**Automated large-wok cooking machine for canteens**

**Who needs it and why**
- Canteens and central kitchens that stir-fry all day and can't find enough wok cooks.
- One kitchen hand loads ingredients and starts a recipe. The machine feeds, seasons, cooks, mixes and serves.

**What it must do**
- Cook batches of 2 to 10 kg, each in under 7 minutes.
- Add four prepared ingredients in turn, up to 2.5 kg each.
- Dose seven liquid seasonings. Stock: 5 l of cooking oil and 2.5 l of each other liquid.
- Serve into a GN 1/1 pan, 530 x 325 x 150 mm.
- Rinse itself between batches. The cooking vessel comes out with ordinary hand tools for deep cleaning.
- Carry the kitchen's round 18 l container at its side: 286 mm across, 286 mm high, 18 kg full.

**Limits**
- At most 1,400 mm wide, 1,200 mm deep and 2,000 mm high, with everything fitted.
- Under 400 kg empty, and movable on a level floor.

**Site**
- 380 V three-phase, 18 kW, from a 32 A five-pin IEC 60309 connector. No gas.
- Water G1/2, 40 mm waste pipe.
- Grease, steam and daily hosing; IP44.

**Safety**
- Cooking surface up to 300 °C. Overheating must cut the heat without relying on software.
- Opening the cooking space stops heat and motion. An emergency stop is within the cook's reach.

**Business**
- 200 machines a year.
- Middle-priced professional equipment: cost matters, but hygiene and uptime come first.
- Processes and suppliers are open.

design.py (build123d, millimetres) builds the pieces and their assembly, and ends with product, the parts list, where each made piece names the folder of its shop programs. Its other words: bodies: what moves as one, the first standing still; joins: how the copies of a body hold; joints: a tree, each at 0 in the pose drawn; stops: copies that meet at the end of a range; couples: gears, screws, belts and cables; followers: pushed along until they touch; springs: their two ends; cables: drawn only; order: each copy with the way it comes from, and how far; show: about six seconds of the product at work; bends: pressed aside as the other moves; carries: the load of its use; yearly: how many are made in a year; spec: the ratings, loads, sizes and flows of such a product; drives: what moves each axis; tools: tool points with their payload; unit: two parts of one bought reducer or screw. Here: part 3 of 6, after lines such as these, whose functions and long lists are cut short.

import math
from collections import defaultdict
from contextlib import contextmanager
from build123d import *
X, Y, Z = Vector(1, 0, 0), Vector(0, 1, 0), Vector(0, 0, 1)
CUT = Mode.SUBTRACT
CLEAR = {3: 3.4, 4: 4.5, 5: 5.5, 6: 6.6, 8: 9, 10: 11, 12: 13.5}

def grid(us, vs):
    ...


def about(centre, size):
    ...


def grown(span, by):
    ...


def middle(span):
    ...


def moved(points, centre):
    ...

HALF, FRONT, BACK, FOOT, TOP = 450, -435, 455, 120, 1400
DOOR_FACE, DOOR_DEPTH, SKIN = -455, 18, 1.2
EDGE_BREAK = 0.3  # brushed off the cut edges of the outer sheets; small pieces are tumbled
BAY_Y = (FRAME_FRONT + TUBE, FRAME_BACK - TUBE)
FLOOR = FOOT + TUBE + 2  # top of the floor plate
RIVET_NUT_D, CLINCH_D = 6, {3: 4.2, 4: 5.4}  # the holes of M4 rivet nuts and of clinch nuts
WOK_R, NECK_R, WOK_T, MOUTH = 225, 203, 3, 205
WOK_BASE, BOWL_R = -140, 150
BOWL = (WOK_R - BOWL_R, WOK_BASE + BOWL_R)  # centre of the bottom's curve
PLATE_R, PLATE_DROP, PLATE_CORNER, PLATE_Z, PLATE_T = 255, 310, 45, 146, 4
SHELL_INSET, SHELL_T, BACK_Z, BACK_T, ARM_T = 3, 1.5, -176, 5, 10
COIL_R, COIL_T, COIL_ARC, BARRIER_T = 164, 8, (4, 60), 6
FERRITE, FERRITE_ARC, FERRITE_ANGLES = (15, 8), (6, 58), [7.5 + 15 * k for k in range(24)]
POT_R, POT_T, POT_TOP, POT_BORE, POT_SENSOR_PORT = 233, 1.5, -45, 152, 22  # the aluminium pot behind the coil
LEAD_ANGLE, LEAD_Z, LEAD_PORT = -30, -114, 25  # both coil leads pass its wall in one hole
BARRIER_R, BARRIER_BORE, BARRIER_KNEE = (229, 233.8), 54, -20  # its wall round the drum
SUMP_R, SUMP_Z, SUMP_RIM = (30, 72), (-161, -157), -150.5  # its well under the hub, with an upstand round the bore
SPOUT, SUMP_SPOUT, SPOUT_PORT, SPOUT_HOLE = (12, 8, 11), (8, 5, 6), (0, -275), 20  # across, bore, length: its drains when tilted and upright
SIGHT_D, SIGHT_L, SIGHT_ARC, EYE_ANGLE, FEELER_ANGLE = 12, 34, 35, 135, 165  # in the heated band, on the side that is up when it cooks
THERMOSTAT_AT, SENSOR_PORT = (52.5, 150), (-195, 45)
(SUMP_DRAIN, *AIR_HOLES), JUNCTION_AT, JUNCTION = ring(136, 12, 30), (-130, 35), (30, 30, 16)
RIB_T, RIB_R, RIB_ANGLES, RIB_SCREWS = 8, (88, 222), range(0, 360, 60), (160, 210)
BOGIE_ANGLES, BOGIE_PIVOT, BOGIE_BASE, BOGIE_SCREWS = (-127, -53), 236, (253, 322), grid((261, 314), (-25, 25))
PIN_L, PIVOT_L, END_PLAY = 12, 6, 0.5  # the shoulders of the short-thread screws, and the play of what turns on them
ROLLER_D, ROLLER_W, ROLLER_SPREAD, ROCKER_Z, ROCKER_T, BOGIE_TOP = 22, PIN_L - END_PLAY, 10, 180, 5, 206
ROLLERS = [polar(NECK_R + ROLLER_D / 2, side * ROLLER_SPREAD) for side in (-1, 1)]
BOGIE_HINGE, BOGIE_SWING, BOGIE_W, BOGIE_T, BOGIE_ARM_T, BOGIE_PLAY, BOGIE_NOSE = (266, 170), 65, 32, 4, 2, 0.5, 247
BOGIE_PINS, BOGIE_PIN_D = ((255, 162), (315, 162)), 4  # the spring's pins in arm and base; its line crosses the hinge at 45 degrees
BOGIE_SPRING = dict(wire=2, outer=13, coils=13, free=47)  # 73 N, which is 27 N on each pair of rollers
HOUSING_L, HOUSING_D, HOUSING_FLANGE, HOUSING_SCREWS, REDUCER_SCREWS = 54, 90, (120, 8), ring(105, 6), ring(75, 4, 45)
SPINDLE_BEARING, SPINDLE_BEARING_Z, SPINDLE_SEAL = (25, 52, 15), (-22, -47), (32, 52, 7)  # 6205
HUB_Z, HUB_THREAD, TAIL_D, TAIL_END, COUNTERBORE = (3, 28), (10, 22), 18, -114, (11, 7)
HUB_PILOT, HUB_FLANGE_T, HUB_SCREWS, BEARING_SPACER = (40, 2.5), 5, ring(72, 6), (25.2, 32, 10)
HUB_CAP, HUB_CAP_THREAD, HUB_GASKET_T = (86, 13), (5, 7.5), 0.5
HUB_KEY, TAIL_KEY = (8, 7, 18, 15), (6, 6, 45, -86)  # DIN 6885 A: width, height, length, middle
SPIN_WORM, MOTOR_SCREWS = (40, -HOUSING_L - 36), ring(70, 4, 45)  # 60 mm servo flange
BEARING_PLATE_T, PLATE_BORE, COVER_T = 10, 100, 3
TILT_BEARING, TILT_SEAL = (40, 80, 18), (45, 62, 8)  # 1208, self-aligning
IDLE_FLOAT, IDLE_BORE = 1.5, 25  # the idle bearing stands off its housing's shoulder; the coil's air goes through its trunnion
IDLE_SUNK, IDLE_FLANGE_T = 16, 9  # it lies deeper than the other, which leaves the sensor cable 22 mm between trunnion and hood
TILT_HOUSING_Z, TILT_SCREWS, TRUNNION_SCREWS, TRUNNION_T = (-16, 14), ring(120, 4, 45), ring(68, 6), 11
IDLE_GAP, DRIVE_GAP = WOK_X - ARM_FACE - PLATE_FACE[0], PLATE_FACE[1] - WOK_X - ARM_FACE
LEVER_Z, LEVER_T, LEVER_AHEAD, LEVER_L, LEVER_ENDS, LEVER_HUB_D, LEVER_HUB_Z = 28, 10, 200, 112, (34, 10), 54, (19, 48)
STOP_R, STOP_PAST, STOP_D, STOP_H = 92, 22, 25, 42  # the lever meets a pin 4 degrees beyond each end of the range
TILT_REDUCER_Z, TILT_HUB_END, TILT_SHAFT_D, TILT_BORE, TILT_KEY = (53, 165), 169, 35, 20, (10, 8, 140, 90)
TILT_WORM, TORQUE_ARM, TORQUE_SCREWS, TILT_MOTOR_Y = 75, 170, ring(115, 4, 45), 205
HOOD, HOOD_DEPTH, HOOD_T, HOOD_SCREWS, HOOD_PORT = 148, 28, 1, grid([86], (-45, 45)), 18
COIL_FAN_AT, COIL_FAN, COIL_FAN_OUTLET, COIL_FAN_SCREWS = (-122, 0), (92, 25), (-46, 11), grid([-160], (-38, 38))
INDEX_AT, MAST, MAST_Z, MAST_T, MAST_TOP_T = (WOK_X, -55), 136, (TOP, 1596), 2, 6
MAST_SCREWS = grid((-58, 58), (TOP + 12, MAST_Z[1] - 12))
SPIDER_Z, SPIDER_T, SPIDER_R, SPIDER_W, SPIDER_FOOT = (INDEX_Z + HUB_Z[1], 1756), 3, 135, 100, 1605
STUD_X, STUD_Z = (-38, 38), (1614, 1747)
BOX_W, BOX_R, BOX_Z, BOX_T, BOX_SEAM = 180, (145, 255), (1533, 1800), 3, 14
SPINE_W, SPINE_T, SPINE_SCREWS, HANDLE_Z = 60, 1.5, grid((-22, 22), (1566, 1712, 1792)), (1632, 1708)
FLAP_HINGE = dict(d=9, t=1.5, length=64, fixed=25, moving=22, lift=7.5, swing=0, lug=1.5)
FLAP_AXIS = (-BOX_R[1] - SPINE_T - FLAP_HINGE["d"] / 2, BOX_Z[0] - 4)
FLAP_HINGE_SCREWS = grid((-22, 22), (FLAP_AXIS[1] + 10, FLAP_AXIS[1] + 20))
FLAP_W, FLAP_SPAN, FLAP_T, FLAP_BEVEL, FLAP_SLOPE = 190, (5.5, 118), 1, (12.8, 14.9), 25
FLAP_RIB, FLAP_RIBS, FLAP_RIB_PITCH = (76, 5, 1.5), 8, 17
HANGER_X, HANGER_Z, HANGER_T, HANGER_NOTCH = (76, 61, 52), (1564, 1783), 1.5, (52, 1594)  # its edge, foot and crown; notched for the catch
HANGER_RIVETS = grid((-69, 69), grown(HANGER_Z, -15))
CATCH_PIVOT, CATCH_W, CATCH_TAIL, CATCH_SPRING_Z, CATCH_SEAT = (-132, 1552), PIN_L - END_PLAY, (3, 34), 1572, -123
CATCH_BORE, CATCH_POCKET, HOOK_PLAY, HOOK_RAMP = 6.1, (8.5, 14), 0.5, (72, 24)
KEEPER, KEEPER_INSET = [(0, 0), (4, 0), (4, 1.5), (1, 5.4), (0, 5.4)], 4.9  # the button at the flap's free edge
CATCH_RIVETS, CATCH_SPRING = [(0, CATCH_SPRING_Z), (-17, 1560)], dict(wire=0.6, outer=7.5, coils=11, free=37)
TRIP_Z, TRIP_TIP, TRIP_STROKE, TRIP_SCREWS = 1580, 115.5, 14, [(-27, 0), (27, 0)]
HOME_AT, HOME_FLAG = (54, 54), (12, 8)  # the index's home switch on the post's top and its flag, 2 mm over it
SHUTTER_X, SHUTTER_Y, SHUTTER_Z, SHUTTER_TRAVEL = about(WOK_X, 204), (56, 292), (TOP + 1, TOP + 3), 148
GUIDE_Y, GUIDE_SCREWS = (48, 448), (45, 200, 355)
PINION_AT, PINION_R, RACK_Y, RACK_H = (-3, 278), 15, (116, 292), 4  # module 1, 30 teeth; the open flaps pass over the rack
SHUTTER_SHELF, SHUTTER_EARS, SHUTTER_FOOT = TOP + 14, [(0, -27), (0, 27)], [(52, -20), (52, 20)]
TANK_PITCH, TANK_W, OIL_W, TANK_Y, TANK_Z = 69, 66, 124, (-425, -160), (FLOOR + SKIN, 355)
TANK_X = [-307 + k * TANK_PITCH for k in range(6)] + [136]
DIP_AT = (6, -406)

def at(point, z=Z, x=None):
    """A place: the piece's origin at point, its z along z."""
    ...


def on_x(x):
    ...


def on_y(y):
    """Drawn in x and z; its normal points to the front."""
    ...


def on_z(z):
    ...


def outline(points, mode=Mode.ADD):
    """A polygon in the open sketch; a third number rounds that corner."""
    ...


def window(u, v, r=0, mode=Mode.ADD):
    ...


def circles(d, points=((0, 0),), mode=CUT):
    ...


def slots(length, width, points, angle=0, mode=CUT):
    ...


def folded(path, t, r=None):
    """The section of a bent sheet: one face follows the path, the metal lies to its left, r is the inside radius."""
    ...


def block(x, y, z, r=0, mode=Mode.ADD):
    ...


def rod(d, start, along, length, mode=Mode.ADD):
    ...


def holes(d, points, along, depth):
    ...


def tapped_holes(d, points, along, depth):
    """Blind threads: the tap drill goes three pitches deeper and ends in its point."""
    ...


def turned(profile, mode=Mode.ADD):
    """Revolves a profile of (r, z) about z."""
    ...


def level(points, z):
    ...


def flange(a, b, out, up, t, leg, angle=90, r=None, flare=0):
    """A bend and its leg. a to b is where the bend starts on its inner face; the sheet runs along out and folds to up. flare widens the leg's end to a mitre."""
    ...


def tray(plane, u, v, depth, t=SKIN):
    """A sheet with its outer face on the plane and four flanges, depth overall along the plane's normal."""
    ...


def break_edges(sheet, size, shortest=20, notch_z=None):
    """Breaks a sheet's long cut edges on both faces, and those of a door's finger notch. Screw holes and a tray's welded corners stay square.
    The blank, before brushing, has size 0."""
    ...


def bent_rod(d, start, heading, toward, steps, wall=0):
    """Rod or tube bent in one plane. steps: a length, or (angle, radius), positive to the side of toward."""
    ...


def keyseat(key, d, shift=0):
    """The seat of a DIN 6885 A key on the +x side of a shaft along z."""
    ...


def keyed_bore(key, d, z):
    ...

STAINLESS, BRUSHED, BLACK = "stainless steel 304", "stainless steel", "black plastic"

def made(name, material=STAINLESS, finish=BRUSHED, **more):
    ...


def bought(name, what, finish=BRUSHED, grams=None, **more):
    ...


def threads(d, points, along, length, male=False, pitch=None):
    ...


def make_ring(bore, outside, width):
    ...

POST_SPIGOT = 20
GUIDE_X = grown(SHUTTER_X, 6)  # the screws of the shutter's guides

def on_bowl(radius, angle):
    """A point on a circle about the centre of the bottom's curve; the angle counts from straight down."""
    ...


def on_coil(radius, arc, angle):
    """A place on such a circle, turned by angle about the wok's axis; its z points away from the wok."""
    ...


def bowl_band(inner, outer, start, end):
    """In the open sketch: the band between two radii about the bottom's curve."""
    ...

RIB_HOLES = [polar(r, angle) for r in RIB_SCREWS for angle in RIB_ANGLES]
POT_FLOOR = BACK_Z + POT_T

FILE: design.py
POT = [(POT_R - POT_T, POT_TOP), (POT_R - POT_T, POT_FLOOR, 6), (POT_BORE / 2, POT_FLOOR)]

KNEE = [Vector(on_bowl(COIL_R - BARRIER_T, COIL_ARC[1] + 2)), Vector(BARRIER_R[0], BARRIER_KNEE)]
KNEE_RUN = (KNEE[1] - KNEE[0]).normalized()
SPOUT_ROOT = KNEE[0] + KNEE_RUN * 11  # just past the coil's edge, 3 mm over the barrier's lowest point at TILT
SPOUT_AT = at((0, -SPOUT_ROOT.X, SPOUT_ROOT.Y), Vector(0, -KNEE_RUN.Y, -KNEE_RUN.X))
POT_PORTS = [(LEAD_PORT, LEAD_ANGLE, LEAD_Z), (SPOUT_HOLE, -90, round((SPOUT_AT * Pos(0, 0, SPOUT[2] + 4)).position.Z))]


@made("Field screen", "aluminium 5052-H32", "aluminium")
def make_field_screen():
    """It keeps the field that the ferrite lets by out of the stainless cradle, and takes about 60 W for it. The coil's air rises inside it."""
    with BuildPart() as screen:
        with BuildSketch(Plane.XZ):
            folded(POT, POT_T)
        revolve(axis=Axis.Z)
        holes(CLEAR[4], level(RIB_HOLES, BACK_Z), Z, POT_T)
        holes(POT_SENSOR_PORT, level([SENSOR_PORT], BACK_Z), Z, POT_T)
        for d, angle, z in POT_PORTS:
            holes(d, [(*polar(POT_R, angle), z)], Vector(polar(-1, angle)), 5)
    return screen.part


@made("Coil rib", "phenolic laminate", "#8a5a2b plastic")
def make_coil_rib():
    with BuildPart() as rib:
        with BuildSketch():
            window(RIB_R, (POT_FLOOR, on_bowl(COIL_R + COIL_T, COIL_ARC[1] - 3)[1]))
            circles(2 * (COIL_R + COIL_T), [BOWL])
        extrude(amount=RIB_T / 2, both=True)
        tapped_holes(4, [(r, POT_FLOOR, 0) for r in RIB_SCREWS], Y, 12)
    return rib.part


@bought("Ferrite bar", "curved ferrite bar PC40 15 x 8, R172 x 160", "#2a2a2c plastic", 92, material="ferrite")  # it spans the winding
def make_ferrite_bar():
    with BuildPart() as bar:
        with BuildSketch(Plane.XZ):
            bowl_band(COIL_R + COIL_T, COIL_R + COIL_T + FERRITE[1], *FERRITE_ARC)
        extrude(amount=FERRITE[0] / 2, both=True)
    return bar.part


SIGHTS = [on_coil(COIL_R - BARRIER_T, SIGHT_ARC, angle) for angle in (EYE_ANGLE, FEELER_ANGLE)]


def sight_holes():
    with Locations(*SIGHTS):
        Cylinder(SIGHT_D / 2 + 0.05, SIGHT_L, mode=CUT)


@bought("Coil", "induction coil 18 kW, 20 turns of litz wire, open-wound and varnished, class H", "copper", 3600, material="copper")
def make_coil():
    start, end = COIL_ARC
    with BuildPart() as coil:
        with BuildSketch(Plane.XZ):
            bowl_band(COIL_R, COIL_R + COIL_T, start, end)
            circles(4, [on_bowl(COIL_R + COIL_T, start + (end - start) * k / 20) for k in range(1, 20)])
        revolve(axis=Axis.Z)
        sight_holes()  # the turns are parted round the two ceramic tubes
    return coil.part


@bought("Heat barrier", "aerogel heat barrier 4 to 6 mm in a watertight shell of coated glass cloth, with two drain spouts, 650 C", "#e8e4da plastic", 700,
        material="ceramic")
def make_heat_barrier():
    """A pot round the whole wok: it keeps heat and spills from the coil, the cables and the spindle's housing, and drains tilted and upright."""
    radii, (start, end), top = (COIL_R - BARRIER_T, COIL_R), (2, COIL_ARC[1] + 2), PLATE_Z + PLATE_T
    with BuildPart() as barrier:
        with BuildSketch(Plane.XZ):
            bowl_band(*radii, start, end)
            outline([(BARRIER_BORE / 2, SUMP_Z[0]), (SUMP_R[1] + 2, SUMP_Z[0]), on_bowl(radii[1], start), on_bowl(radii[0], start), (SUMP_R[1], SUMP_Z[1]),
                     (SUMP_R[0], SUMP_Z[1]), (SUMP_R[0], SUMP_RIM), (BARRIER_BORE / 2, SUMP_RIM)])
            outline([on_bowl(radii[0], end), on_bowl(radii[1], end), (BARRIER_R[1], BARRIER_KNEE - 1), (BARRIER_R[1], top),
                     (BARRIER_R[0], top), (BARRIER_R[0], BARRIER_KNEE)])
        revolve(axis=Axis.Z)
        sight_holes()
        root, out = SPOUT_AT.position, Plane(SPOUT_AT).z_dir
        rod(SPOUT[0], root + out * 2, out, SPOUT[2] - 2)
        holes(SPOUT[1], [root - out], out, SPOUT[2] + 1)
        rod(SUMP_SPOUT[0], (*SUMP_DRAIN, SUMP_Z[0]), -Z, SUMP_SPOUT[2])
        holes(SUMP_SPOUT[1], level([SUMP_DRAIN], SUMP_Z[0] - SUMP_SPOUT[2]), Z, SUMP_Z[1] - SUMP_Z[0] + SUMP_SPOUT[2])
    return barrier.part


# The eye regulates the wok. The limiter has a feeler that touches it, so that a fouled window cannot blind both. They are wiped with the wok lifted out.
FEELER = "sliding-contact thermocouple type K to 500 C, on a folded leaf 9.5 high when free, with a hard-faced shoe, in a sealed ceramic tube 12, 4 kV"
RIBBON, RIBBON_FOLD, RIBBON_SHOE = (4, 0.15, 4.5, 4), (5.5, 1.5, 4), (3.5, 2)  # width, thickness, root, depth in the tube; place and heights; place and radius
bought("Wok eye", "infrared sensing head 0 to 600 C, 20 ms, 180 C ambient, in a sealed ceramic tube 12 with a flush window, 4 kV", "white plastic", 25,
       material="ceramic")
bought("Wok feeler", FEELER, "white plastic", 14, material="ceramic")


def make_sight_tube(slotted=False):
    r, back, (width, t, root, deep) = SIGHT_D / 2, BARRIER_T + COIL_T, RIBBON
    with BuildPart() as tube:
        turned([(0, 0), (r - 0.5, 0), (r, 0.5), (r, back), (r + 3, back), (r + 3, back + 3), (r, back + 3), (r, SIGHT_L), (0, SIGHT_L)])
        if slotted:  # the ribbon's root is cemented in
            block(about(t / 2 - root, t + 0.06), about(0, width + 0.06), (0, deep), mode=CUT)
    return tube.part


@bought("Feeler ribbon", FEELER, grams=0.2, material="stainless spring steel 301", flexible=True)
def make_feeler_ribbon():
    """Its free end follows the wok as that grows and runs out, either way round."""
    (width, t, root, deep), (fold, low, high), (shoe, shoe_r) = RIBBON, RIBBON_FOLD, RIBBON_SHOE
    reach = COIL_R - BARRIER_T - BOWL_R + 0.6  # to the corner that the shoe rounds off
    with BuildPart() as ribbon:
        with BuildSketch(Plane.XZ):
            folded([(-root, deep), (-root, -low), (fold, -low), (fold, -high), (-shoe, t - reach, shoe_r), (-fold, 1.5 - reach)], t, 0.8)
        extrude(amount=width / 2, both=True)
    return ribbon.part


bought("Sensor junction", "sealed junction box with keyed plugs, 13 poles, 150 C", BLACK, 30)


@bought("Coil thermostat", "NTC 100k thermistor with 180 C thermal cut-out", "white plastic", 8)
def make_coil_thermostat():
    with BuildPart() as thermostat:
        block(about(0, 18), about(0, 12), (0, 6), 2)
    return thermostat.part


BOGIE_FOOT, CHEEK_V = PLATE_Z + PLATE_T + BOGIE_T, BOGIE_W / 2 + BOGIE_PLAY
BOGIE_HEEL = tuple(Vector(BOGIE_HINGE) + Vector(22, BOGIE_FOOT - BOGIE_HINGE[1]).rotate(Axis.Z, BOGIE_SWING))[:2]  # stands on the base when open
ROCKER_FLANK = [(BOGIE_PIVOT + 13, 10), (ROLLERS[1][0] + 9, ROLLERS[1][1] + 10)]


def rocker_turn():
    """How far the rocker turns until its flank meets the arm's nose."""
    heel, tip, nose = (Vector(p) - X * BOGIE_PIVOT for p in (*ROCKER_FLANK, (BOGIE_NOSE, BOGIE_W / 2 - BOGIE_ARM_T)))
    normal = (tip - heel).cross(Z).normalized()
    return round(math.degrees(math.acos(heel.dot(normal) / nose.length)) - normal.get_angle(nose), 1)


@made("Bogie base")
def make_bogie_base():
    with BuildPart() as base:
        with BuildSketch(on_z(BOGIE_FOOT)):
            window(BOGIE_BASE, about(0, 62), 3)
            circles(CLEAR[4], BOGIE_SCREWS)
        extrude(amount=-BOGIE_T)
    return base.part


@made("Bogie cheek")
def make_bogie_cheek():
    (u, z), near, far = BOGIE_HINGE, BOGIE_BASE[0] + 3, BOGIE_BASE[1]
    with BuildPart() as cheek:
        with BuildSketch(on_y(BOGIE_T)):
            outline([(near, BOGIE_FOOT), (far, BOGIE_FOOT), (far, z - 1, 3), (u + 17, z + 12, 10), (near, z + 12, 8)])
            circles(6.1, [BOGIE_HINGE])
            circles(BOGIE_PIN_D, BOGIE_PINS[1:])
        extrude(amount=BOGIE_T)
    return cheek.part


@made("Bogie arm")
def make_bogie_arm():
    """Its spring keeps the rollers on the wok's neck as that grows and runs out; swung up past centre, it stays open and the wok lifts out."""
    t, knee, (u, z) = BOGIE_ARM_T, BOGIE_HINGE[0] + 4, BOGIE_PINS[0]
    half = BOGIE_W / 2 - 2 * t
    with BuildPart() as arm:
        with BuildSketch(on_z(BOGIE_TOP)):
            window((BOGIE_PIVOT, knee), about(0, 2 * half))
            circles(2 * half, [(BOGIE_PIVOT, 0)], Mode.ADD)
            circles(CLEAR[5], [(BOGIE_PIVOT, 0)])
        extrude(amount=-t)
        for side in (-1, 1):
            flange((BOGIE_NOSE, side * half, BOGIE_TOP - t), (knee, side * half, BOGIE_TOP - t), Y * side, -Z, t, 2)
            with BuildSketch(on_y(side * BOGIE_W / 2)):
                outline([(BOGIE_NOSE, BOGIE_TOP - 5), (knee, BOGIE_TOP - 5), (knee, BOGIE_TOP - 8), BOGIE_HEEL, (knee, z - 5.5, 6),
                         (u - 6, z - 5.5, 4), (BOGIE_NOSE, ROCKER_Z - 4)])
                circles(5, [BOGIE_HINGE])
                circles(BOGIE_PIN_D, BOGIE_PINS[:1])
            extrude(amount=side * t)
    return arm.part


BOGIE_PIN_L = {"Arm pin": BOGIE_W, "Cheek pin": 40}
for pin_name, pin_length in BOGIE_PIN_L.items():
    bought(pin_name, f"spring pin ISO 8752 {BOGIE_PIN_D} x {pin_length}, A2", grams=2, material="stainless spring steel 301")
BOGIE_SPRING_L = BOGIE_PINS[1][0] - BOGIE_PINS[0][0] - BOGIE_PIN_D


@made("Bogie spring")
def make_bogie_spring():
    """A tension spring with a hook on each pin, drawn as the sleeve that it fills"""
    return make_ring(BOGIE_SPRING["outer"] - 2 * BOGIE_SPRING["wire"], BOGIE_SPRING["outer"], BOGIE_SPRING_L)


@made("Rocker")
def make_rocker():
    with BuildPart() as rocker:
        with BuildSketch(on_z(ROCKER_Z)):
            half = [(*ROCKER_FLANK[0], 10), (*ROCKER_FLANK[1], 6), (ROLLERS[1][0] - 6.5, ROCKER_FLANK[1][1], 6)]
            outline(half + [(u, -v, r) for u, v, r in half[::-1]])
            circles(2 * (NECK_R + 4.5))
            circles(5, ROLLERS)
            circles(6.1, [(BOGIE_PIVOT, 0)])
        extrude(amount=ROCKER_T)
    return rocker.part


ROCKER_SHIM = (6.1, 12, PIVOT_L - ROCKER_T - END_PLAY)
SPACER_Z = ROCKER_Z + PIVOT_L - END_PLAY / 2
bought("Rocker shim", "shim ring DIN 988 6 x 12 x 0.5, A2", grams=0.3, material=STAINLESS)
BOGIE_SPACER = (5, 18, BOGIE_TOP - BOGIE_ARM_T - SPACER_Z)  # tapped M5
SPACER_THREAD = 7  # from below, for the pivot screw; the rest is tapped from above, for the cap's screw
BOGIE_CAP = [(CLEAR[5] / 2, 0), (11, 0), (11, 2), (10, 3), (CLEAR[5] / 2, 3)]
ROLLER = [(3.05, 0), (ROLLER_D / 2 - 1.5, 0), (ROLLER_D / 2, 1.5), (ROLLER_D / 2, ROLLER_W - 1.5), (ROLLER_D / 2 - 1.5, ROLLER_W), (3.05, ROLLER_W)]


@made("Bogie spacer")
def make_bogie_spacer():
    return make_ring(*BOGIE_SPACER)


@made("Bogie cap")
def make_bogie_cap():
    with BuildPart() as cap:
        turned(BOGIE_CAP)
    return cap.part


@bought("Roller", "carbon-graphite bush 6 x 22 x 11.5, food grade, runs dry to 400 C", BLACK, 8, material="carbon graphite")
def make_roller():
    with BuildPart() as roller:  # it grows less than its steel pin, so heat widens its end play
        turned(ROLLER)
    return roller.part


# ---------------------------------------------------------------- spindle set of the spin and index axes
CLIP_Z = SPINDLE_BEARING_Z[1] - 1.3  # DIN 471 25: groove 23.9 x 1.3
SEAT_R, BORE_R = 12.505, 25.99  # seats k5 and N7
SPINDLE = [(0, HUB_Z[1] - 1), (11.5, HUB_Z[1] - 1), (12.49, HUB_Z[1] - 2), (12.49, HUB_Z[0]), (15, HUB_Z[0]), (16, HUB_Z[0] - 1), (16, -6), (15, -7),
           (SEAT_R, -7),
           (SEAT_R, SPINDLE_BEARING_Z[1]), (11.95, SPINDLE_BEARING_Z[1]), (11.95, CLIP_Z), (SEAT_R, CLIP_Z), (SEAT_R, -50.5), (12, -51), (8.99, -51),
           (8.99, TAIL_END + 1), (8, TAIL_END), (0, TAIL_END)]
SPINDLE_HOUSING = [(23, SPINDLE_BEARING_Z[0]), (BORE_R, SPINDLE_BEARING_Z[0]), (BORE_R, -0.8), (26.8, 0), (59.5, 0), (60, -0.5),
                   (60, -HOUSING_FLANGE[1]), (45, -HOUSING_FLANGE[1]),
                   (45, 1 - HOUSING_L), (44, -HOUSING_L), (30.5, -HOUSING_L), (30, 0.5 - HOUSING_L), (30, 3 - HOUSING_L), (26.8, 3 - HOUSING_L),
                   (BORE_R, 3.8 - HOUSING_L), (BORE_R, -32), (23, -32)]
HUB_TOP = HUB_Z[1] + HUB_PILOT[1]  # its pilot centres the wok or the carousel
HUB = [(13, HUB_Z[0]), (24, HUB_Z[0]), (25, HUB_Z[0] + 1), (25, HUB_Z[1] - HUB_FLANGE_T), (45, HUB_Z[1] - HUB_FLANGE_T), (45, HUB_Z[1]),
       (HUB_PILOT[0] / 2, HUB_Z[1]), (HUB_PILOT[0] / 2, HUB_TOP - 0.5), (HUB_PILOT[0] / 2 - 0.5, HUB_TOP), (12.5, HUB_TOP), (12.5, HUB_Z[0] + 0.5)]


@made("Spindle")
def make_spindle():
    with BuildPart() as spindle:
        turned(SPINDLE)
        tapped_holes(HUB_THREAD[0], [(0, 0, HUB_Z[1] - 1)], -Z, HUB_THREAD[1])
        keyseat(HUB_KEY, SPINDLE_BEARING[0])
        keyseat(TAIL_KEY, TAIL_D)
    return spindle.part


@made("Spindle housing", "aluminium 6061-T6", "aluminium")
def make_spindle_housing():
    with BuildPart() as housing:
        turned(SPINDLE_HOUSING)
        holes(CLEAR[5], level(HOUSING_SCREWS, 0), -Z, HOUSING_FLANGE[1])
        holes(CLEAR[6], level(REDUCER_SCREWS, 0), -Z, HOUSING_L)
        holes(COUNTERBORE[0], level(REDUCER_SCREWS, 0), -Z, COUNTERBORE[1])
    return housing.part


@made("Hub")  # screwed on after the wok's firing, so that its bore and face stay as turned
def make_hub():
    with BuildPart() as hub:
        turned(HUB)
        keyed_bore(HUB_KEY, SPINDLE_BEARING[0], (HUB_Z[0], HUB_TOP))
        holes(CLEAR[5], level(HUB_SCREWS, HUB_Z[1]), -Z, HUB_FLANGE_T)
    return hub.part


CAP_PROFILE = [(CLEAR[10] / 2, 0), (HUB_CAP[0] / 2, 0), (HUB_CAP[0] / 2, HUB_CAP[1] - 3), (HUB_CAP[0] / 2 - 3, HUB_CAP[1]), (CLEAR[10] / 2, HUB_CAP[1])]


@made("Hub cap", "mild steel S235", "#0c0c0d paint")
def make_hub_cap():
    """It clamps the sheet, which is left bare there, on the hub's flange. Its threads are blind, so the food side is shut."""
    with BuildPart() as cap:
        turned(CAP_PROFILE)
        tapped_holes(HUB_CAP_THREAD[0], level(HUB_SCREWS, 0), Z, HUB_CAP_THREAD[1])
    return cap.part


@bought("Hub gasket", "graphite flange gasket 86 x 40 x 0.5 on steel foil, food grade, 450 C", BLACK, 4, material="carbon graphite")
def make_hub_gasket():
    with BuildPart() as gasket:
        with BuildSketch():
            Circle(HUB_CAP[0] / 2)
            circles(HUB_PILOT[0])
            circles(CLEAR[5], HUB_SCREWS)
        extrude(amount=HUB_GASKET_T)
    return gasket.part


@made("Bearing spacer")  # between the inner rings: the spindle is pressed in against it, not against the balls
def make_bearing_spacer():
    return make_ring(*BEARING_SPACER)


for part, weight in (("Spindle bearing inner", 45), ("Spindle bearing outer", 85)):
    bought(part, "high-temperature ball bearing 6205-2Z/C4 25 x 52 x 15, grease for 220 C", "steel", weight, material="bearing steel 100Cr6")
bought("Spindle seal", "shaft seal 32 x 52 x 7 FKM", "black rubber", 14, material="rubber FKM")
bought("Spindle circlip", "circlip DIN 471 25 x 1.2", grams=2, material="stainless spring steel 301", flexible=True)
bought("Hub key", "parallel key DIN 6885 A 8 x 7 x 18", grams=7, material=STAINLESS)
bought("Tail key", "parallel key DIN 6885 A 6 x 6 x 45", grams=12, material=STAINLESS)
bought("Hub washer", "ISO7089 M10")
bought("Wok seal", "sealing ring M10, 10.5 x 16 x 2, grooved stainless faced with graphite, 450 C", grams=1.6, material="stainless steel 316")

SPIN_REDUCER, SPIN_INPUT = "worm reducer size 040, 60:1, hollow shaft 18", 72


def motor_flange(point, along):
    """A reducer's 60 mm servo flange: its tapped holes."""
    face = Plane(point, z_dir=along)
    return [tuple(face.from_local_coords((u, v, 0))) for u, v in MOTOR_SCREWS]


def motor_seat(point, along):
    """Cuts the spigot's recess, the coupling's room and the tapped holes into a reducer."""
    holes(50, [point], -along, 3.5)
    holes(25, [point], -along, 36.2)
    holes(5, motor_flange(point, along), -along, 10)


def make_worm(d, length):
    """A reducer's input shaft, z = 0 at the motor's face."""
    with BuildPart() as worm:
        turned([(0, -length), (d / 2, -length), (d / 2, -36), (12, -36), (12, -4), (7, -4), (7, -30), (0, -30)])
        block((0, 9.3), about(0, 5), (-30, -4), mode=CUT)
    return worm.part


SPIN_MOTOR_AT = (SPIN_INPUT, *SPIN_WORM)


@bought("Spin reducer", SPIN_REDUCER, "#4a78a8 paint", 1600,
        threads=threads(6, level(REDUCER_SCREWS, -HOUSING_L), -Z, 11) + threads(5, motor_flange(SPIN_MOTOR_AT, X), -X, 10))
def make_spin_reducer():
    y, z = SPIN_WORM
    with BuildPart() as case:
        block(about(0, 100), (-50, y + 30), (z - 36, -HOUSING_L), 14)
        rod(60, (0, 0, -HOUSING_L), Z, 2.5)
        rod(48, (0, y, z), X, SPIN_INPUT)
        block((SPIN_INPUT - 12, SPIN_INPUT), about(y, 62), about(z, 62))
        holes(30.1, [(0, 0, -HOUSING_L + 3)], -Z, 80)
        holes(63, [(0, 0, z - 10.2)], Z, 20.4)
        holes(17.1, [(SPIN_INPUT, y, z)], -X, SPIN_INPUT + 42)
        motor_seat(SPIN_MOTOR_AT, X)
        holes(6, level(REDUCER_SCREWS, -HOUSING_L), -Z, 11)
    return case.part


@bought("Spin worm wheel", SPIN_REDUCER, "brass", 520)
def make_spin_worm_wheel():
    z = SPIN_WORM[1]
    with BuildPart() as wheel:
        rod(30, (0, 0, z - 38), Z, 76)
        rod(62, (0, 0, z - 10), Z, 20)
        keyed_bore(TAIL_KEY, TAIL_D, about(z, 76))
    return wheel.part


bought("Spin worm", SPIN_REDUCER, "steel", 180)
SPIN_MOTOR, TILT_MOTOR = "brushless motor 400 W 1.27 N m 3000 rpm with Hall sensors, IP65", "servo motor 400 W 1.27 N m 3000 rpm with brake and absolute encoder"
SPIN_MOTOR_L, TILT_MOTOR_L = 112, 150
bought("Spin motor", SPIN_MOTOR, "black paint", 1050)
bought("Spin rotor", SPIN_MOTOR, "steel", 350)
bought("Tilt motor", TILT_MOTOR, "black paint", 1450)
bought("Tilt rotor", TILT_MOTOR, "steel", 400)


def make_motor(length):
    with BuildPart() as motor:
        block(about(0, 60), about(0, 60), (0, 8), 5)
        with BuildSketch():
            RegularPolygon(30, 8, major_radius=False, rotation=22.5)
        extrude(amount=length - 22)
        rod(54, (0, 0, length - 22), Z, 22)
        rod(50, (0, 0, 0), -Z, 3)
        holes(14.1, [(0, 0, -3)], Z, length - 18)
        holes(31, [(0, 0, 14)], Z, 57)
        holes(CLEAR[5], level(MOTOR_SCREWS, 0), Z, 8)
    return motor.part


def make_rotor(length):
    with BuildPart() as rotor:
        rod(14, (0, 0, -30), Z, length + 8)
        rod(30, (0, 0, 14.2), Z, 56.6)
        block((4, 9), about(0, 5), (-28, -8))  # its key, DIN 6885 A 5 x 5
    return rotor.part


INDEX_DRIVE, INDEX_END = "closed-loop stepper NEMA 23 0.9 N m 24 V with planetary gearbox 30:1, hollow shaft 18", -203


@bought("Index motor", INDEX_DRIVE, "black paint", 2000, threads=threads(6, level(REDUCER_SCREWS, -HOUSING_L), -Z, 11))
def make_index_motor():
    with BuildPart() as motor:
        turned([(15.05, 2.5 - HOUSING_L), (30, 2.5 - HOUSING_L), (30, -HOUSING_L), (44.5, -HOUSING_L), (44.5, -70), (32, -70), (32, -145), (0, -145),
                (0, -125), (27, -125), (27, -115), (15.05, -115)])
        block(about(0, 57), about(0, 57), (INDEX_END, -145), 5)
        holes(6, level(REDUCER_SCREWS, -HOUSING_L), -Z, 11)
    return motor.part


@bought("Index output", INDEX_DRIVE, "steel", 350)
def make_index_output():
    with BuildPart() as output:
        turned([(0, 2 - HOUSING_L), (15, 2 - HOUSING_L), (15, -115.2), (26.5, -115.2), (26.5, -124.8), (0, -124.8)])
        keyed_bore(TAIL_KEY, TAIL_D, (TAIL_END - 1, 2 - HOUSING_L))
    return output.part


# ---------------------------------------------------------------- tilt axis
TILT_SEAT = TILT_HOUSING_Z[1] - TILT_BEARING[2]  # the bearing's inner face
TILT_SEAT_R, TILT_BORE_R, TILT_FIT_R, PILOT_D = 20.006, 40.01, TILT_SHAFT_D / 2 - 0.035, 30  # seats k5 and H7
SPIGOT_R, O_RING, O_GROOVE = PLATE_BORE / 2 - 0.06, (95, 2.5), (-7.2, -3.8)  # the groove is 2 deep: 20% squeeze


def housing_outline(sunk, top):
    """The bearing's and the seal's seats lie sunk deeper toward the chamber; top is the flange's thickness."""
    seat, end = TILT_SEAT - sunk, TILT_HOUSING_Z[0] - sunk
    return [(35, seat), (TILT_BORE_R, seat), (TILT_BORE_R, top - 0.8), (40.8, top), (69, top), (70, top - 1), (70, 0), (SPIGOT_R, 0),
            (SPIGOT_R, O_GROOVE[1]), (48, O_GROOVE[1]), (48, O_GROOVE[0]), (SPIGOT_R, O_GROOVE[0]), (SPIGOT_R, end + 1), (49, end),
            (31.8, end), (31, end + 0.8), (31, end + TILT_SEAL[2]), (27, end + TILT_SEAL[2]), (27, seat - 1.5), (35, seat - 1.5)]


TILT_HOUSING, IDLE_HOUSING = housing_outline(0, TILT_HOUSING_Z[1]), housing_outline(IDLE_SUNK, IDLE_FLANGE_T)


def trunnion_outline(gap):
    """From the spigot in the cradle's arm to the groove of the bearing's circlip (DIN 471 40: 37.5 x 1.85)."""
    seat, clip = gap + TILT_SEAT, gap + TILT_HOUSING_Z[1]
    return [(PILOT_D / 2 - 0.8, -4), (PILOT_D / 2 - 0.02, -3.2), (PILOT_D / 2 - 0.02, 0), (43, 0), (43, TRUNNION_T - 1), (42, TRUNNION_T),
            (22.5, TRUNNION_T), (22.5, seat - 1.5), (22, seat),
            (TILT_SEAT_R, seat), (TILT_SEAT_R, clip), (18.75, clip), (18.75, clip + 1.85), (TILT_SEAT_R, clip + 1.85)]


IDLE_SHIFT = IDLE_FLOAT - IDLE_SUNK
IDLE_END, SHAFT_CLIP = IDLE_GAP + IDLE_SHIFT + TILT_HOUSING_Z[1] + 5, DRIVE_GAP + TILT_HUB_END  # for DIN 471 35: groove 33 x 1.85
IDLE_TRUNNION = [(IDLE_BORE / 2 + 1, -4), *trunnion_outline(IDLE_GAP + IDLE_SHIFT), (TILT_SEAT_R, IDLE_END - 1), (19, IDLE_END),
                 (IDLE_BORE / 2 + 2, IDLE_END), (IDLE_BORE / 2, IDLE_END - 2), (IDLE_BORE / 2, -3)]
DRIVE_END = SHAFT_CLIP + 6
DRIVE_TRUNNION = [(TILT_BORE / 2 + 1, -4), *trunnion_outline(DRIVE_GAP), (TILT_SEAT_R, DRIVE_GAP + LEVER_HUB_Z[0] - 0.5),
                  (19.5, DRIVE_GAP + LEVER_HUB_Z[0]), (TILT_FIT_R, DRIVE_GAP + LEVER_HUB_Z[0]),
                  (TILT_FIT_R, SHAFT_CLIP), (16.5, SHAFT_CLIP), (16.5, SHAFT_CLIP + 1.85), (TILT_FIT_R, SHAFT_CLIP + 1.85),
                  (TILT_FIT_R, DRIVE_END - 1), (16.5, DRIVE_END),
                  (TILT_BORE / 2 + 1, DRIVE_END), (TILT_BORE / 2, DRIVE_END - 1), (TILT_BORE / 2, -3)]


@made("Drive trunnion")
def make_drive_trunnion():
    with BuildPart() as trunnion:
        turned(DRIVE_TRUNNION)
        holes(CLEAR[8], level(TRUNNION_SCREWS, 0), Z, TRUNNION_T)
        keyseat(TILT_KEY, TILT_SHAFT_D, DRIVE_GAP)
    return trunnion.part


@made("Idle trunnion")
def make_idle_trunnion():
    with BuildPart() as trunnion:
        turned(IDLE_TRUNNION)
        holes(CLEAR[8], level(TRUNNION_SCREWS, 0), Z, TRUNNION_T)
    return trunnion.part


made("Tilt housing")
made("Idle housing")


def make_tilt_housing(profile):
    with BuildPart() as housing:
        turned(profile)
        holes(CLEAR[8], level(TILT_SCREWS, 0), Z, TILT_HOUSING_Z[1])
    return housing.part


@made("Bearing cover")
def make_bearing_cover():
    with BuildPart() as cover:
        with BuildSketch(on_z(TILT_HOUSING_Z[1])):
            Circle(70)
            circles(70)
            circles(CLEAR[8], TILT_SCREWS)
        extrude(amount=COVER_T)
    return cover.part


@made("Air hood")  # leads the coil fan's air over the idle bearing into the hollow trunnion
def make_air_hood():
    span, t = about(0, HOOD), HOOD_T
    with BuildPart() as hood:
        tray(on_z(HOOD_DEPTH), span, span, -HOOD_DEPTH, t)
        ends = grown(span, -2 * t)
        block((span[1] - t, span[1]), span, (0, 2 * t), mode=CUT)
        flange((span[1], ends[0], 2 * t), (span[1], ends[1], 2 * t), -Z, X, t, 20)
        block((span[0], span[0] + t), grown(COIL_FAN_OUTLET, 0.3), (0, HOOD_DEPTH - 2 * t), mode=CUT)
        holes(CLEAR[4], level(HOOD_SCREWS, 0), Z, t)
        holes(11, [(0, span[1], HOOD_PORT)], -Y, t)
    return hood.part


@bought("Coil fan", "centrifugal fan 97 x 95 x 25, 24 V 15 W, 25 m3/h at 300 Pa", BLACK, 160)
def make_coil_fan():
    (d, t), mouth = COIL_FAN, HOOD_T - HOOD / 2
    with BuildPart() as fan:
        with BuildSketch():
            circles(d, [COIL_FAN_AT], Mode.ADD)
            window((COIL_FAN_AT[0], mouth), COIL_FAN_OUTLET)
            for u, v in COIL_FAN_SCREWS:
                slots(24, 10, [(u + 5, v - math.copysign(5, v))], -math.copysign(45, v), Mode.ADD)
            circles(CLEAR[4], COIL_FAN_SCREWS)
        extrude(amount=t)
        with BuildSketch(on_z(1.5)):
            circles(d - 3, [COIL_FAN_AT], Mode.ADD)
            window((COIL_FAN_AT[0], mouth), grown(COIL_FAN_OUTLET, -1.5))
        extrude(amount=t - 3, mode=CUT)
        holes(62, [(*COIL_FAN_AT, 0)], Z, 1.5)
        rod(36, (*COIL_FAN_AT, 6), Z, t - 6)
    return fan.part


@bought("Fan stud", "weld stud with internal thread ISO 13918 IT M4, 7 x 10, A2", grams=2.4, material=STAINLESS, threads=threads(4, [(0, 0, 0)], -Z, 7))
def make_fan_stud():
    with BuildPart() as stud:
        turned([(0, -BEARING_PLATE_T), (4.25, -BEARING_PLATE_T), (4.25, 1 - BEARING_PLATE_T), (3.5, 1 - BEARING_PLATE_T), (3.5, 0), (2, 0), (2, -7), (0, -7)])
    return stud.part


@made("Stop lever")
def make_stop_lever():
    with BuildPart() as lever:
        with BuildSketch(on_z(LEVER_Z)):
            ends = list(zip(((0, 0), polar(LEVER_L, LEVER_AHEAD)), LEVER_ENDS))
            flank = math.degrees(math.acos((LEVER_ENDS[0] - LEVER_ENDS[1]) / LEVER_L))
            outline([moved([polar(r, LEVER_AHEAD + side * flank)], centre)[0] for side in (-1, 1) for centre, r in ends[::-side]])
            for centre, r in ends:
                circles(2 * r, [centre], Mode.ADD)
            circles(LEVER_HUB_D + 0.3)
        extrude(amount=LEVER_T)
    return lever.part


LEVER_HUB = (TILT_SHAFT_D, LEVER_HUB_D, LEVER_HUB_Z[1] - LEVER_HUB_Z[0])


@made("Lever hub")
def make_lever_hub():
    with BuildPart() as hub:
        rod(LEVER_HUB_D, (0, 0, 0), Z, LEVER_HUB[2])
        keyed_bore(TILT_KEY, TILT_SHAFT_D, (0, LEVER_HUB[2]))
    return hub.part


TORQUE_Z = TILT_REDUCER_Z[0] - 6


@made("Torque arm")
def make_torque_arm():
    with BuildPart() as arm:
        with BuildSketch(on_z(TORQUE_Z)):
            Circle(70)
            outline([(-22, 66), (-TORQUE_ARM - 22, 16, 16), (-TORQUE_ARM - 22, -16, 16), (-22, -66)])
            circles(95.4)
            circles(CLEAR[8], TORQUE_SCREWS)
            slots(16, 12.5, [(-TORQUE_ARM, 0)])
        extrude(amount=6)
    return arm.part


TORQUE_POST, TORQUE_THREAD = [(0, -8), (POST_SPIGOT / 2 - 1, -8), (POST_SPIGOT / 2, -7), (POST_SPIGOT / 2, 0), (16, 0), (16, TORQUE_Z),
                              (0, TORQUE_Z)], (12, 20)
bought("Torque washer", "ISO7089 M12")
bought("Housing washer", "ISO7089 M8")
bought("Housing O-ring", "ORING {}x{}".format(*O_RING), "black rubber", material="rubber FKM")


@made("Torque post")
def make_torque_post():
    with BuildPart() as post:
        turned(TORQUE_POST)
        tapped_holes(TORQUE_THREAD[0], [(0, 0, TORQUE_Z)], -Z, TORQUE_THREAD[1])
    return post.part


def make_o_ring(bore, cord):
    with BuildPart() as o_ring:
        Torus((bore + cord) / 2, cord / 2)
    return o_ring.part


for part, weight in (("Tilt bearing inner", 130), ("Tilt bearing outer", 240)):
    bought(part, "stainless self-aligning ball bearing S1208 40 x 80 x 18, 2.5 degrees, greased", BRUSHED, weight, material="stainless steel 420")
bought("Tilt seal", "shaft seal 45 x 62 x 8 FKM", "black rubber", 20, material="rubber FKM")
bought("Bearing circlip", "circlip DIN 471 40 x 1.75", grams=6, material="stainless spring steel 301", flexible=True)
bought("Shaft circlip", "circlip DIN 471 35 x 1.5", grams=4, material="stainless spring steel 301", flexible=True)
bought("Tilt key", "parallel key DIN 6885 A 10 x 8 x 140", grams=86, material=STAINLESS)
TILT_REDUCER, TILT_MIDDLE = "planetary and worm reducer size 075, 300:1, hollow shaft 35", middle(TILT_REDUCER_Z)
TILT_MOTOR_AT = (TILT_MOTOR_Y, TILT_WORM, TILT_MIDDLE)
bought("Tilt worm", TILT_REDUCER, "steel", 1100)


@bought("Tilt reducer", TILT_REDUCER, "#4a78a8 paint", 6800,
        threads=threads(8, level(TORQUE_SCREWS, TILT_REDUCER_Z[0]), Z, 16) + threads(5, motor_flange(TILT_MOTOR_AT, X), -X, 10))
def make_tilt_reducer():
    near, far = TILT_REDUCER_Z
    with BuildPart() as case:
        block(about(0, 172), (-86, TILT_WORM + 44), (near + 10, far - 10), 24)
        rod(140, (0, 0, near), Z, far - near)
        rod(95, (0, 0, near), -Z, 4)
        rod(80, (0, TILT_WORM, TILT_MIDDLE), X, TILT_MOTOR_Y - 14)
        block((108, 122), about(TILT_WORM, 90), about(TILT_MIDDLE, 90))
        block((TILT_MOTOR_Y - 14, TILT_MOTOR_Y), about(TILT_WORM, 80), about(TILT_MIDDLE, 80))
        holes(50.1, [(0, 0, near - 4)], Z, far - near + 4)
        holes(127, [(0, 0, TILT_MIDDLE - 16)], Z, 32)
        holes(23.1, [TILT_MOTOR_AT], -X, TILT_MOTOR_Y + 72)
        motor_seat(TILT_MOTOR_AT, X)
        holes(8, level(TORQUE_SCREWS, near), Z, 16)
    return case.part


@bought("Tilt worm wheel", TILT_REDUCER, "brass", 3000)
def make_tilt_worm_wheel():
    start = LEVER_HUB_Z[1]
    with BuildPart() as wheel:
        rod(50, (0, 0, start), Z, TILT_HUB_END - start)
        rod(126, (0, 0, TILT_MIDDLE - 15), Z, 30)
        keyed_bore(TILT_KEY, TILT_SHAFT_D, (start, TILT_HUB_END))
    return wheel.part


@made("Tilt stop")
def make_tilt_stop():
    with BuildPart() as stop:
        rod(STOP_D, (0, 0, -8), Z, STOP_H + 8)
    return stop.part


@bought("Proximity switch", "inductive proximity switch 24 V PNP, 4 mm range, M8 foot", "#d86a18 plastic", 25,
        threads=threads(8, [(0, 0, 0)], -Z, 9, male=True))
def make_proximity_switch():
    with BuildPart() as switch:
        turned([(0, -9), (4, -9), (4, 0), (6, 0), (6, 26, 1), (0, 26)])
    return switch.part

# ---------------------------------------------------------------- feeder
def mast_wall():
    """The front wall of the post, with a lip for each side cover."""
    x, y = MAST / 2 - SKIN, -MAST / 2
    with BuildSketch(on_z(MAST_Z[0])) as section:
        folded([(-x, y + 20), (-x, y), (x, y), (x, y + 20)], MAST_T)
    extrude(section.sketch, MAST_Z[1] - MAST_Z[0])
    holes(CLINCH_D[4], [(-x, u, z) for u, z in MAST_SCREWS if u < 0], X, 2 * x)


@made("Post front")
def make_post_front():
    with BuildPart() as wall:
        mast_wall()
    return wall.part


@made("Post rear")
def make_post_rear():
    with BuildPart() as wall:
        mast_wall()
        holes(27, [(0, -MAST / 2, TRIP_Z)], Y, MAST_T)
        holes(CLINCH_D[4], [(x, -MAST / 2, TRIP_Z + z) for x, z in TRIP_SCREWS], Y, MAST_T)
    return wall.part


@made("Post cover")
def make_post_cover(edge_break=EDGE_BREAK):
    with BuildPart() as cover:
        with BuildSketch(on_x(MAST / 2)):
            window(about(0, MAST - 4), grown(MAST_Z, -1), 2)
            circles(CLEAR[4], MAST_SCREWS)
        extrude(amount=-SKIN)
        break_edges(cover, edge_break)
    return cover.part


@made("Post top")
def make_post_top():
    with BuildPart() as top:
        with BuildSketch(on_z(MAST_Z[1])):
            RectangleRounded(MAST, MAST, 4)
            circles(HOUSING_D + 0.4)
            circles(5, HOUSING_SCREWS)
            circles(8, [HOME_AT])
        extrude(amount=MAST_TOP_T)
    return top.part


def cross(reach):
    Rectangle(2 * reach, SPIDER_W)
    Rectangle(SPIDER_W, 2 * reach)


@made("Carousel")
def make_carousel():
    with BuildPart() as carousel:
        with BuildSketch(on_z(SPIDER_Z[0])):
            cross(SPIDER_R - SPIDER_T)
            circles(HUB_PILOT[0] + 0.2)
            circles(CLEAR[5], HUB_SCREWS)
        extrude(amount=SPIDER_T)
    return carousel.part


@made("Carousel wall")
def make_carousel_wall():
    with BuildPart() as wall:
        with BuildSketch(on_y(-SPIDER_R)):
            window(about(0, SPIDER_W), (SPIDER_FOOT, SPIDER_Z[1]), 1)
            circles(6.2, grid(STUD_X, STUD_Z))
        extrude(amount=-SPIDER_T)
    return wall.part


@made("Carousel top")
def make_carousel_top(edge_break=EDGE_BREAK):
    with BuildPart() as top:
        with BuildSketch(on_z(SPIDER_Z[1])):
            cross(SPIDER_R - 1)
            circles(40)
        extrude(amount=SKIN)
        if edge_break:  # the rim, and the hole for the socket
            chamfer(top.faces().filter_by(Axis.Z).edges(), edge_break)
    return top.part


@made("Home flag")
def make_home_flag():
    with BuildPart() as flag:
        rod(HOME_FLAG[0], (0, 0, 0), Z, HOME_FLAG[1])
    return flag.part


STUD = [(0, -SPIDER_T), (3, -SPIDER_T), (3, 0), (4, 0), (4, 2), (7, 2), (7, 4), (6, 5), (0, 5)]


@made("Hanger stud")
def make_hanger_stud():
    with BuildPart() as stud:
        turned(STUD)
    return stud.part


@made("Box", "PET", "clear")
def make_box():
    near, far, half = -BOX_R[0], -BOX_R[1], BOX_W / 2
    with BuildPart() as box:
        with BuildSketch(on_z(BOX_Z[0])):
            folded([(BOX_SEAM / 2, far), (half, far), (half, near), (-half, near), (-half, far), (-BOX_SEAM / 2, far)], BOX_T, 4)
        extrude(amount=BOX_Z[1] - BOX_Z[0])
        holes(CLEAR[4], [(x, far, z) for x, z in SPINE_SCREWS + FLAP_HINGE_SCREWS], Y, BOX_T)
        holes(3.2, [(x, near, z) for x, z in HANGER_RIVETS + CATCH_RIVETS], -Y, BOX_T)
    return box.part


@made("Spine")
def make_spine(edge_break=EDGE_BREAK):
    with BuildPart() as spine:
        with BuildSketch(on_y(-BOX_R[1])):
            window(about(0, SPINE_W), grown(BOX_Z, -0.5), 2)
            circles(CLEAR[4], SPINE_SCREWS + FLAP_HINGE_SCREWS)
            circles(CLEAR[5], grid([0], HANDLE_Z))
        extrude(amount=SPINE_T)
        break_edges(spine, edge_break)
    return spine.part


@made("Spine backing")
def make_spine_backing():
    with BuildPart() as backing:
        with BuildSketch(on_y(BOX_T - BOX_R[1])):
            window(about(0, SPINE_W), grown(BOX_Z, -0.5), 2)
            circles(4, SPINE_SCREWS + FLAP_HINGE_SCREWS)
        extrude(amount=-5)
    return backing.part


HANDLE_FEET = [(0, -BOX_R[1] - SPINE_T, z) for z in HANDLE_Z]


@bought("Handle", "bridge handle 76, M5 inserts", BLACK, 45, material="PA6-GF30", threads=threads(5, HANDLE_FEET, -Y, 11))
def make_handle():
    with BuildPart() as handle:
        bent_rod(20, HANDLE_FEET[0], -Y, Z, [26, (90, 14), HANDLE_Z[1] - HANDLE_Z[0] - 28, (90, 14), 26])
        holes(5, HANDLE_FEET, -Y, 11)
    return handle.part


KEYHOLE = 14  # the lift that frees a box


@made("Box hanger")
def make_box_hanger(edge_break=EDGE_BREAK):
    wall, face = -BOX_R[0] + HANGER_T, -SPIDER_R
    half = list(zip(HANGER_X, (wall, wall, face)))
    with BuildPart() as hanger:
        with BuildSketch(on_z(HANGER_Z[0])):
            folded(half + [(-x, y) for x, y in half[::-1]], HANGER_T)
        extrude(amount=HANGER_Z[1] - HANGER_Z[0])
        with BuildSketch(on_y(face)):
            slots(KEYHOLE + 8.4, 8.4, [(x, z - KEYHOLE / 2 - 0.2) for x, z in grid(STUD_X, STUD_Z)], 90, Mode.ADD)
            circles(15, [(x, z - KEYHOLE) for x, z in grid(STUD_X, STUD_Z)], Mode.ADD)
            window(about(0, HANGER_NOTCH[0]), (BOX_Z[0], HANGER_NOTCH[1]), 3)
            circles(3.2, HANGER_RIVETS, Mode.ADD)
        extrude(amount=BOX_R[0] - SPIDER_R, mode=CUT)
        break_edges(hanger, edge_break)
    return hanger.part


FLAP_FACE = FLAP_AXIS[0] + FLAP_HINGE["d"] / 2 - FLAP_HINGE["lift"]  # its outer face as it hangs
FLAP_FLAT = (FLAP_AXIS[1] - FLAP_SPAN[1] + FLAP_BEVEL[1], FLAP_AXIS[1] - FLAP_SPAN[0] - FLAP_BEVEL[0])


@made("Flap")
def make_flap(edge_break=EDGE_BREAK):
    reach, run = FLAP_T * math.tan(math.radians(FLAP_SLOPE / 2)), math.cos(math.radians(FLAP_SLOPE))
    x, z, inner = about(0, FLAP_W - 2 * FLAP_BEVEL[1] - 2 * reach), grown(FLAP_FLAT, -reach), FLAP_FACE + FLAP_T
    with BuildPart() as flap:
        block(x, (FLAP_FACE, inner), z)
        corners = [(x[i], inner, z[j]) for i, j in ((0, 0), (1, 0), (1, 1), (0, 1))]
        for k, out in enumerate((-Z, X, Z, -X)):
            bevel = FLAP_BEVEL[k != 2]
            flange(corners[k], corners[(k + 1) % 4], out, Y, FLAP_T, bevel / run - reach, FLAP_SLOPE, flare=bevel - 1)
        break_edges(flap, edge_break, 50)  # the rim, not the mitres
    return flap.part


@made("Flap rib")  # keeps wet food from clinging to the flap
def make_flap_rib():
    with BuildPart() as rib:
        with BuildSketch():
            SlotOverall(*FLAP_RIB[:2])
        extrude(amount=FLAP_RIB[2])
    return rib.part


FLAP_RUN, FLAP_OUT = Vector(0, *polar(1, FLAP_SLOPE - 90)), Vector(0, *polar(-1, FLAP_SLOPE))  # along and off its lower bevel
KEEPER_AT = at(Vector(0, FLAP_FACE, FLAP_FLAT[0]) + FLAP_RUN * (FLAP_BEVEL[1] / -FLAP_RUN.Z - KEEPER_INSET), FLAP_OUT, -FLAP_RUN)


@made("Flap keeper")
def make_flap_keeper():
    with BuildPart() as keeper:
        turned(KEEPER)
    return keeper.part


for leaf in ("Flap hinge", "Flap hinge leaf"):
    bought(leaf, "stainless hinge 64, opens flat", grams=28, material=STAINLESS)
CATCH_BACK = 2 - BOX_R[0]
CATCH_TURN = round(math.degrees(math.atan2(*CATCH_TAIL) + math.asin((CATCH_PIVOT[0] - CATCH_BACK) / math.hypot(*CATCH_TAIL))), 1)


@made("Catch bracket")
def make_catch_bracket():
    (y, z), edge = CATCH_PIVOT, PIN_L / 2 - 2
    with BuildPart() as bracket:
        with BuildSketch(on_y(CATCH_BACK)):
            window((-24, edge), (z - 10, z + CATCH_TAIL[1] + 4))
            window((0, edge + 4), (z + 13, z + CATCH_TAIL[1] + 4))
            circles(3.2, CATCH_RIVETS)
        extrude(amount=2)
        flange((edge, CATCH_BACK, z - 10), (edge, CATCH_BACK, z + 10), X, Y, 2, 17)
        holes(5, [(edge + 2, y, z)], X, 2)
    return bracket.part


@made("Catch", "acetal (POM)", "white plastic")
def make_catch():
    """The hook's face lies along the cone of the shut flap's keeper, so the food's weight points at the pivot: 65 N mm at most against the spring's 105.
    Its long ramp lets the flap shut with less force than the empty box weighs."""
    (y, z), wall = CATCH_PIVOT, -BOX_R[0]
    shut = Location((0, *FLAP_AXIS), (90, 0, 0)) * Pos(0, -FLAP_AXIS[0], -FLAP_AXIS[1]) * KEEPER_AT
    high, low = (Vector(tuple((shut * Pos(r, 0, h)).position)[1:]) for r, h in KEEPER[2:4])
    face = (low - high).normalized()
    tip = high - Z.cross(face) * HOOK_PLAY
    root, foot = tip + face * 11, tip - Y + Vector(polar(HOOK_RAMP[1], -HOOK_RAMP[0]))
    with BuildPart() as catch:
        with BuildSketch(on_x(-CATCH_W / 2)):
            outline([(y + 12, z + CATCH_TAIL[1], 3), (y + CATCH_TAIL[0], z + CATCH_TAIL[1]), (y - 6, z + 4), (y - 6, z - 11, 2), (wall, z - 11),
                     (wall, z - 15), (root.X, z - 15, 2),
                     (root.X, root.Y, 2), (tip.X, tip.Y), (tip.X, tip.Y - 1), (foot.X, foot.Y), (y - 2, foot.Y, 3), (y + 12, z - 6, 10)])
            circles(CATCH_BORE, [CATCH_PIVOT])
        extrude(amount=CATCH_W)
        holes(CATCH_POCKET[0], [(0, CATCH_SEAT, CATCH_SPRING_Z)], -Y, CATCH_POCKET[1])
    return catch.part


@made("Catch spring")
def make_catch_spring():
    """A coil spring, drawn as the sleeve that it fills"""
    return make_ring(CATCH_SPRING["outer"] - 2 * CATCH_SPRING["wire"], CATCH_SPRING["outer"], CATCH_SEAT - CATCH_BACK)


bought("Hanger rivet", f"RIVET 3x{BOX_T + HANGER_T}")
bought("Catch rivet", f"RIVET 3x{BOX_T + 2}")
SOLENOID = "push solenoid 40 x 44 with coned pole, 24 V 60 W at 10% duty, 14 mm stroke, 12 N rising to 25 N at 9 mm, spring return"


@bought("Trip solenoid", SOLENOID, "zinc steel", 390)
def make_trip_solenoid():
    with BuildPart() as solenoid:
        with BuildSketch():
            SlotOverall(70, 40)
            circles(CLEAR[4], TRIP_SCREWS)
        extrude(amount=3)
        rod(26, (0, 0, 0), -Z, 20)
        rod(39.8, (0, 0, 0), Z, 44)
        holes(18.2, [(0, 0, -16)], Z, 26 + TRIP_STROKE)
        holes(8.1, [(0, 0, 0)], Z, 44)
    return solenoid.part


@bought("Trip plunger", SOLENOID, "steel", 65)
def make_trip_plunger():
    tip = TRIP_TIP - MAST / 2
    with BuildPart() as plunger:
        turned([(0, -16), (9, -16), (9, 10), (4, 10), (4, tip, 3.5), (0, tip)])
    return plunger.part


@made("Shutter")
def make_shutter():
    with BuildPart() as shutter:
        block(SHUTTER_X, SHUTTER_Y, SHUTTER_Z, 3)
    return shutter.part


GUIDE_SECTION = [(-5, 0), (11, 0), (11, 6), (-5, 6), (-5, 3.3), (0.4, 3.3), (0.4, 1), (-5, 1)]


@made("Shutter guide", "acetal (POM)", "white plastic")
def make_shutter_guide():
    with BuildPart() as guide:
        with BuildSketch():
            outline(GUIDE_SECTION)
        extrude(amount=GUIDE_Y[1] - GUIDE_Y[0])
        holes(CLEAR[4], [(GUIDE_X[1] - SHUTTER_X[1], 0, z) for z in GUIDE_SCREWS], Y, 6)
    return guide.part


@made("Shutter stop")
def make_shutter_stop():
    with BuildPart() as stop:
        block(about(0, 30), about(0, 8), (0, 3), 1)
    return stop.part


@made("Shutter bracket")
def make_shutter_bracket():
    with BuildPart() as bracket:
        with BuildSketch(on_y(35)):
            folded([(-26, SHUTTER_SHELF - 2), (38, SHUTTER_SHELF - 2), (38, TOP), (62, TOP)], 2)
        extrude(amount=70)
        holes(33, [(0, 0, SHUTTER_SHELF)], -Z, 2)
        holes(CLINCH_D[4], level(SHUTTER_EARS, SHUTTER_SHELF), -Z, 2)
        holes(CLEAR[4], level(SHUTTER_FOOT, TOP), Z, 2)
    return bracket.part


# The shutter lies open to the hand, so its motor is too weak to hurt: 24 N when stalled, and the encoder then backs it off.
SHUTTER_MOTOR, RACK_SET = "geared DC motor 24 V 3 W 50 rpm 0.2 N m, 0.36 N m stalled, with encoder, IP65", "rack and pinion set, module 1, 30 teeth, stainless"


@bought("Shutter motor", SHUTTER_MOTOR, "black paint", 260)
def make_shutter_motor():
    with BuildPart() as motor:
        with BuildSketch():
            SlotOverall(68, 40, rotation=90)
            circles(CLEAR[4], SHUTTER_EARS)
        extrude(amount=3)
        block(about(0, 42), about(0, 42), (0, 62), 5)
        holes(6.1, [(0, 0, 0)], Z, 12)
    return motor.part


@bought("Shutter shaft", SHUTTER_MOTOR, "steel", 5)
def make_shutter_shaft():
    with BuildPart() as shaft:
        rod(6, (0, 0, -10.4), Z, 22.3)
        block((2.5, 3), about(0, 6), (-10.4, -1), mode=CUT)
    return shaft.part


@bought("Shutter pinion", RACK_SET, grams=30, material=STAINLESS)
def make_shutter_pinion():
    """Pinion and rack are drawn to their pitch lines"""
    with BuildPart() as pinion:
        with BuildSketch(on_z(-10.4)):
            Circle(3.015)  # a sliding fit; the flat carries the torque
            window((2.515, 3.1), about(0, 6), mode=CUT)
        bore = extrude(amount=6, mode=Mode.PRIVATE)
        rod(2 * PINION_R, (0, 0, -10.4), Z, 6)
        add(bore, mode=CUT)
    return pinion.part


@bought("Shutter rack", RACK_SET, grams=55, material=STAINLESS)
def make_shutter_rack():
    edge = PINION_AT[0] - PINION_R - 0.1
    with BuildPart() as rack:
        block((edge - 8, edge), RACK_Y, (SHUTTER_Z[1], SHUTTER_Z[1] + RACK_H))
    return rack.part


# ---------------------------------------------------------------- dosing and water
TRAY_X, TANK_H = (TANK_X[0] - TANK_W / 2 - 4, TANK_X[-1] + OIL_W / 2 + 4), TANK_Z[1] - TANK_Z[0]


@made("Tank tray")
def make_tank_tray():
    x, y = grown(TRAY_X, -2 * SKIN), (BAY_Y[0] + 2, TANK_Y[1])
    with BuildPart() as pan:
        block(x, y, (FLOOR, TANK_Z[0]))
        corners = [(x[i], y[j], TANK_Z[0]) for i, j in ((1, 0), (1, 1), (0, 1), (0, 0))]
        for k, out in enumerate((X, Y, -X)):
            flange(corners[k], corners[k + 1], out, Z, SKIN, 18)
    return pan.part


def make_tank(width):
    with BuildPart() as tank:
        block(about(0, width), TANK_Y, (0, TANK_H), 6)
        block(about(0, width - 4), grown(TANK_Y, -2), (2, TANK_H - 2), 4, CUT)
        holes(31.5, [(*DIP_AT, TANK_H)], -Z, 2)
    return tank.part


def make_liquid(width, depth):
    with BuildPart() as liquid:
        block(about(0, width - 4.4), grown(TANK_Y, -2.2), (2, depth), 4)
        for across, z in ((31, (12, 46)), (11, (12, depth))):  # the dip tube stands against the front wall
            holes(across, [(*DIP_AT, z[0])], Z, z[1] - z[0])
            block((DIP_AT[0] - across / 2, DIP_AT[0] + max(across / 2, 11)), (TANK_Y[0], DIP_AT[1]), z, mode=CUT)
    return liquid.part


TANK = "clear seasoning tank, 3 l or 6 l, with vented cap, quick coupling, dip tube and foot strainer"
bought("Sauce tank", TANK, "clear", 380, material="copolyester")
bought("Oil tank", TANK, "clear", 520, material="copolyester")
LIQUIDS = {"Chilli oil": ("#d2601e", 172), "Dark soy": ("#3a2a28", 172), "Light soy": ("#33262a", 172), "Rice wine": ("#e8c814", 148),
           "Red vinegar": ("#c8726e", 170), "Brine": ("clear", 148), "Cooking oil": ("#dcd83c", 160)}
for liquid, (colour, depth) in LIQUIDS.items():
    litres = ((OIL_W if liquid == "Cooking oil" else TANK_W) - 4) * (TANK_Y[1] - TANK_Y[0] - 4) * depth / 1e6
    bought(liquid, TANK, colour if colour == "clear" else colour + " plastic", round(litres * (920 if "oil" in liquid else 1050), -1), prop=True)
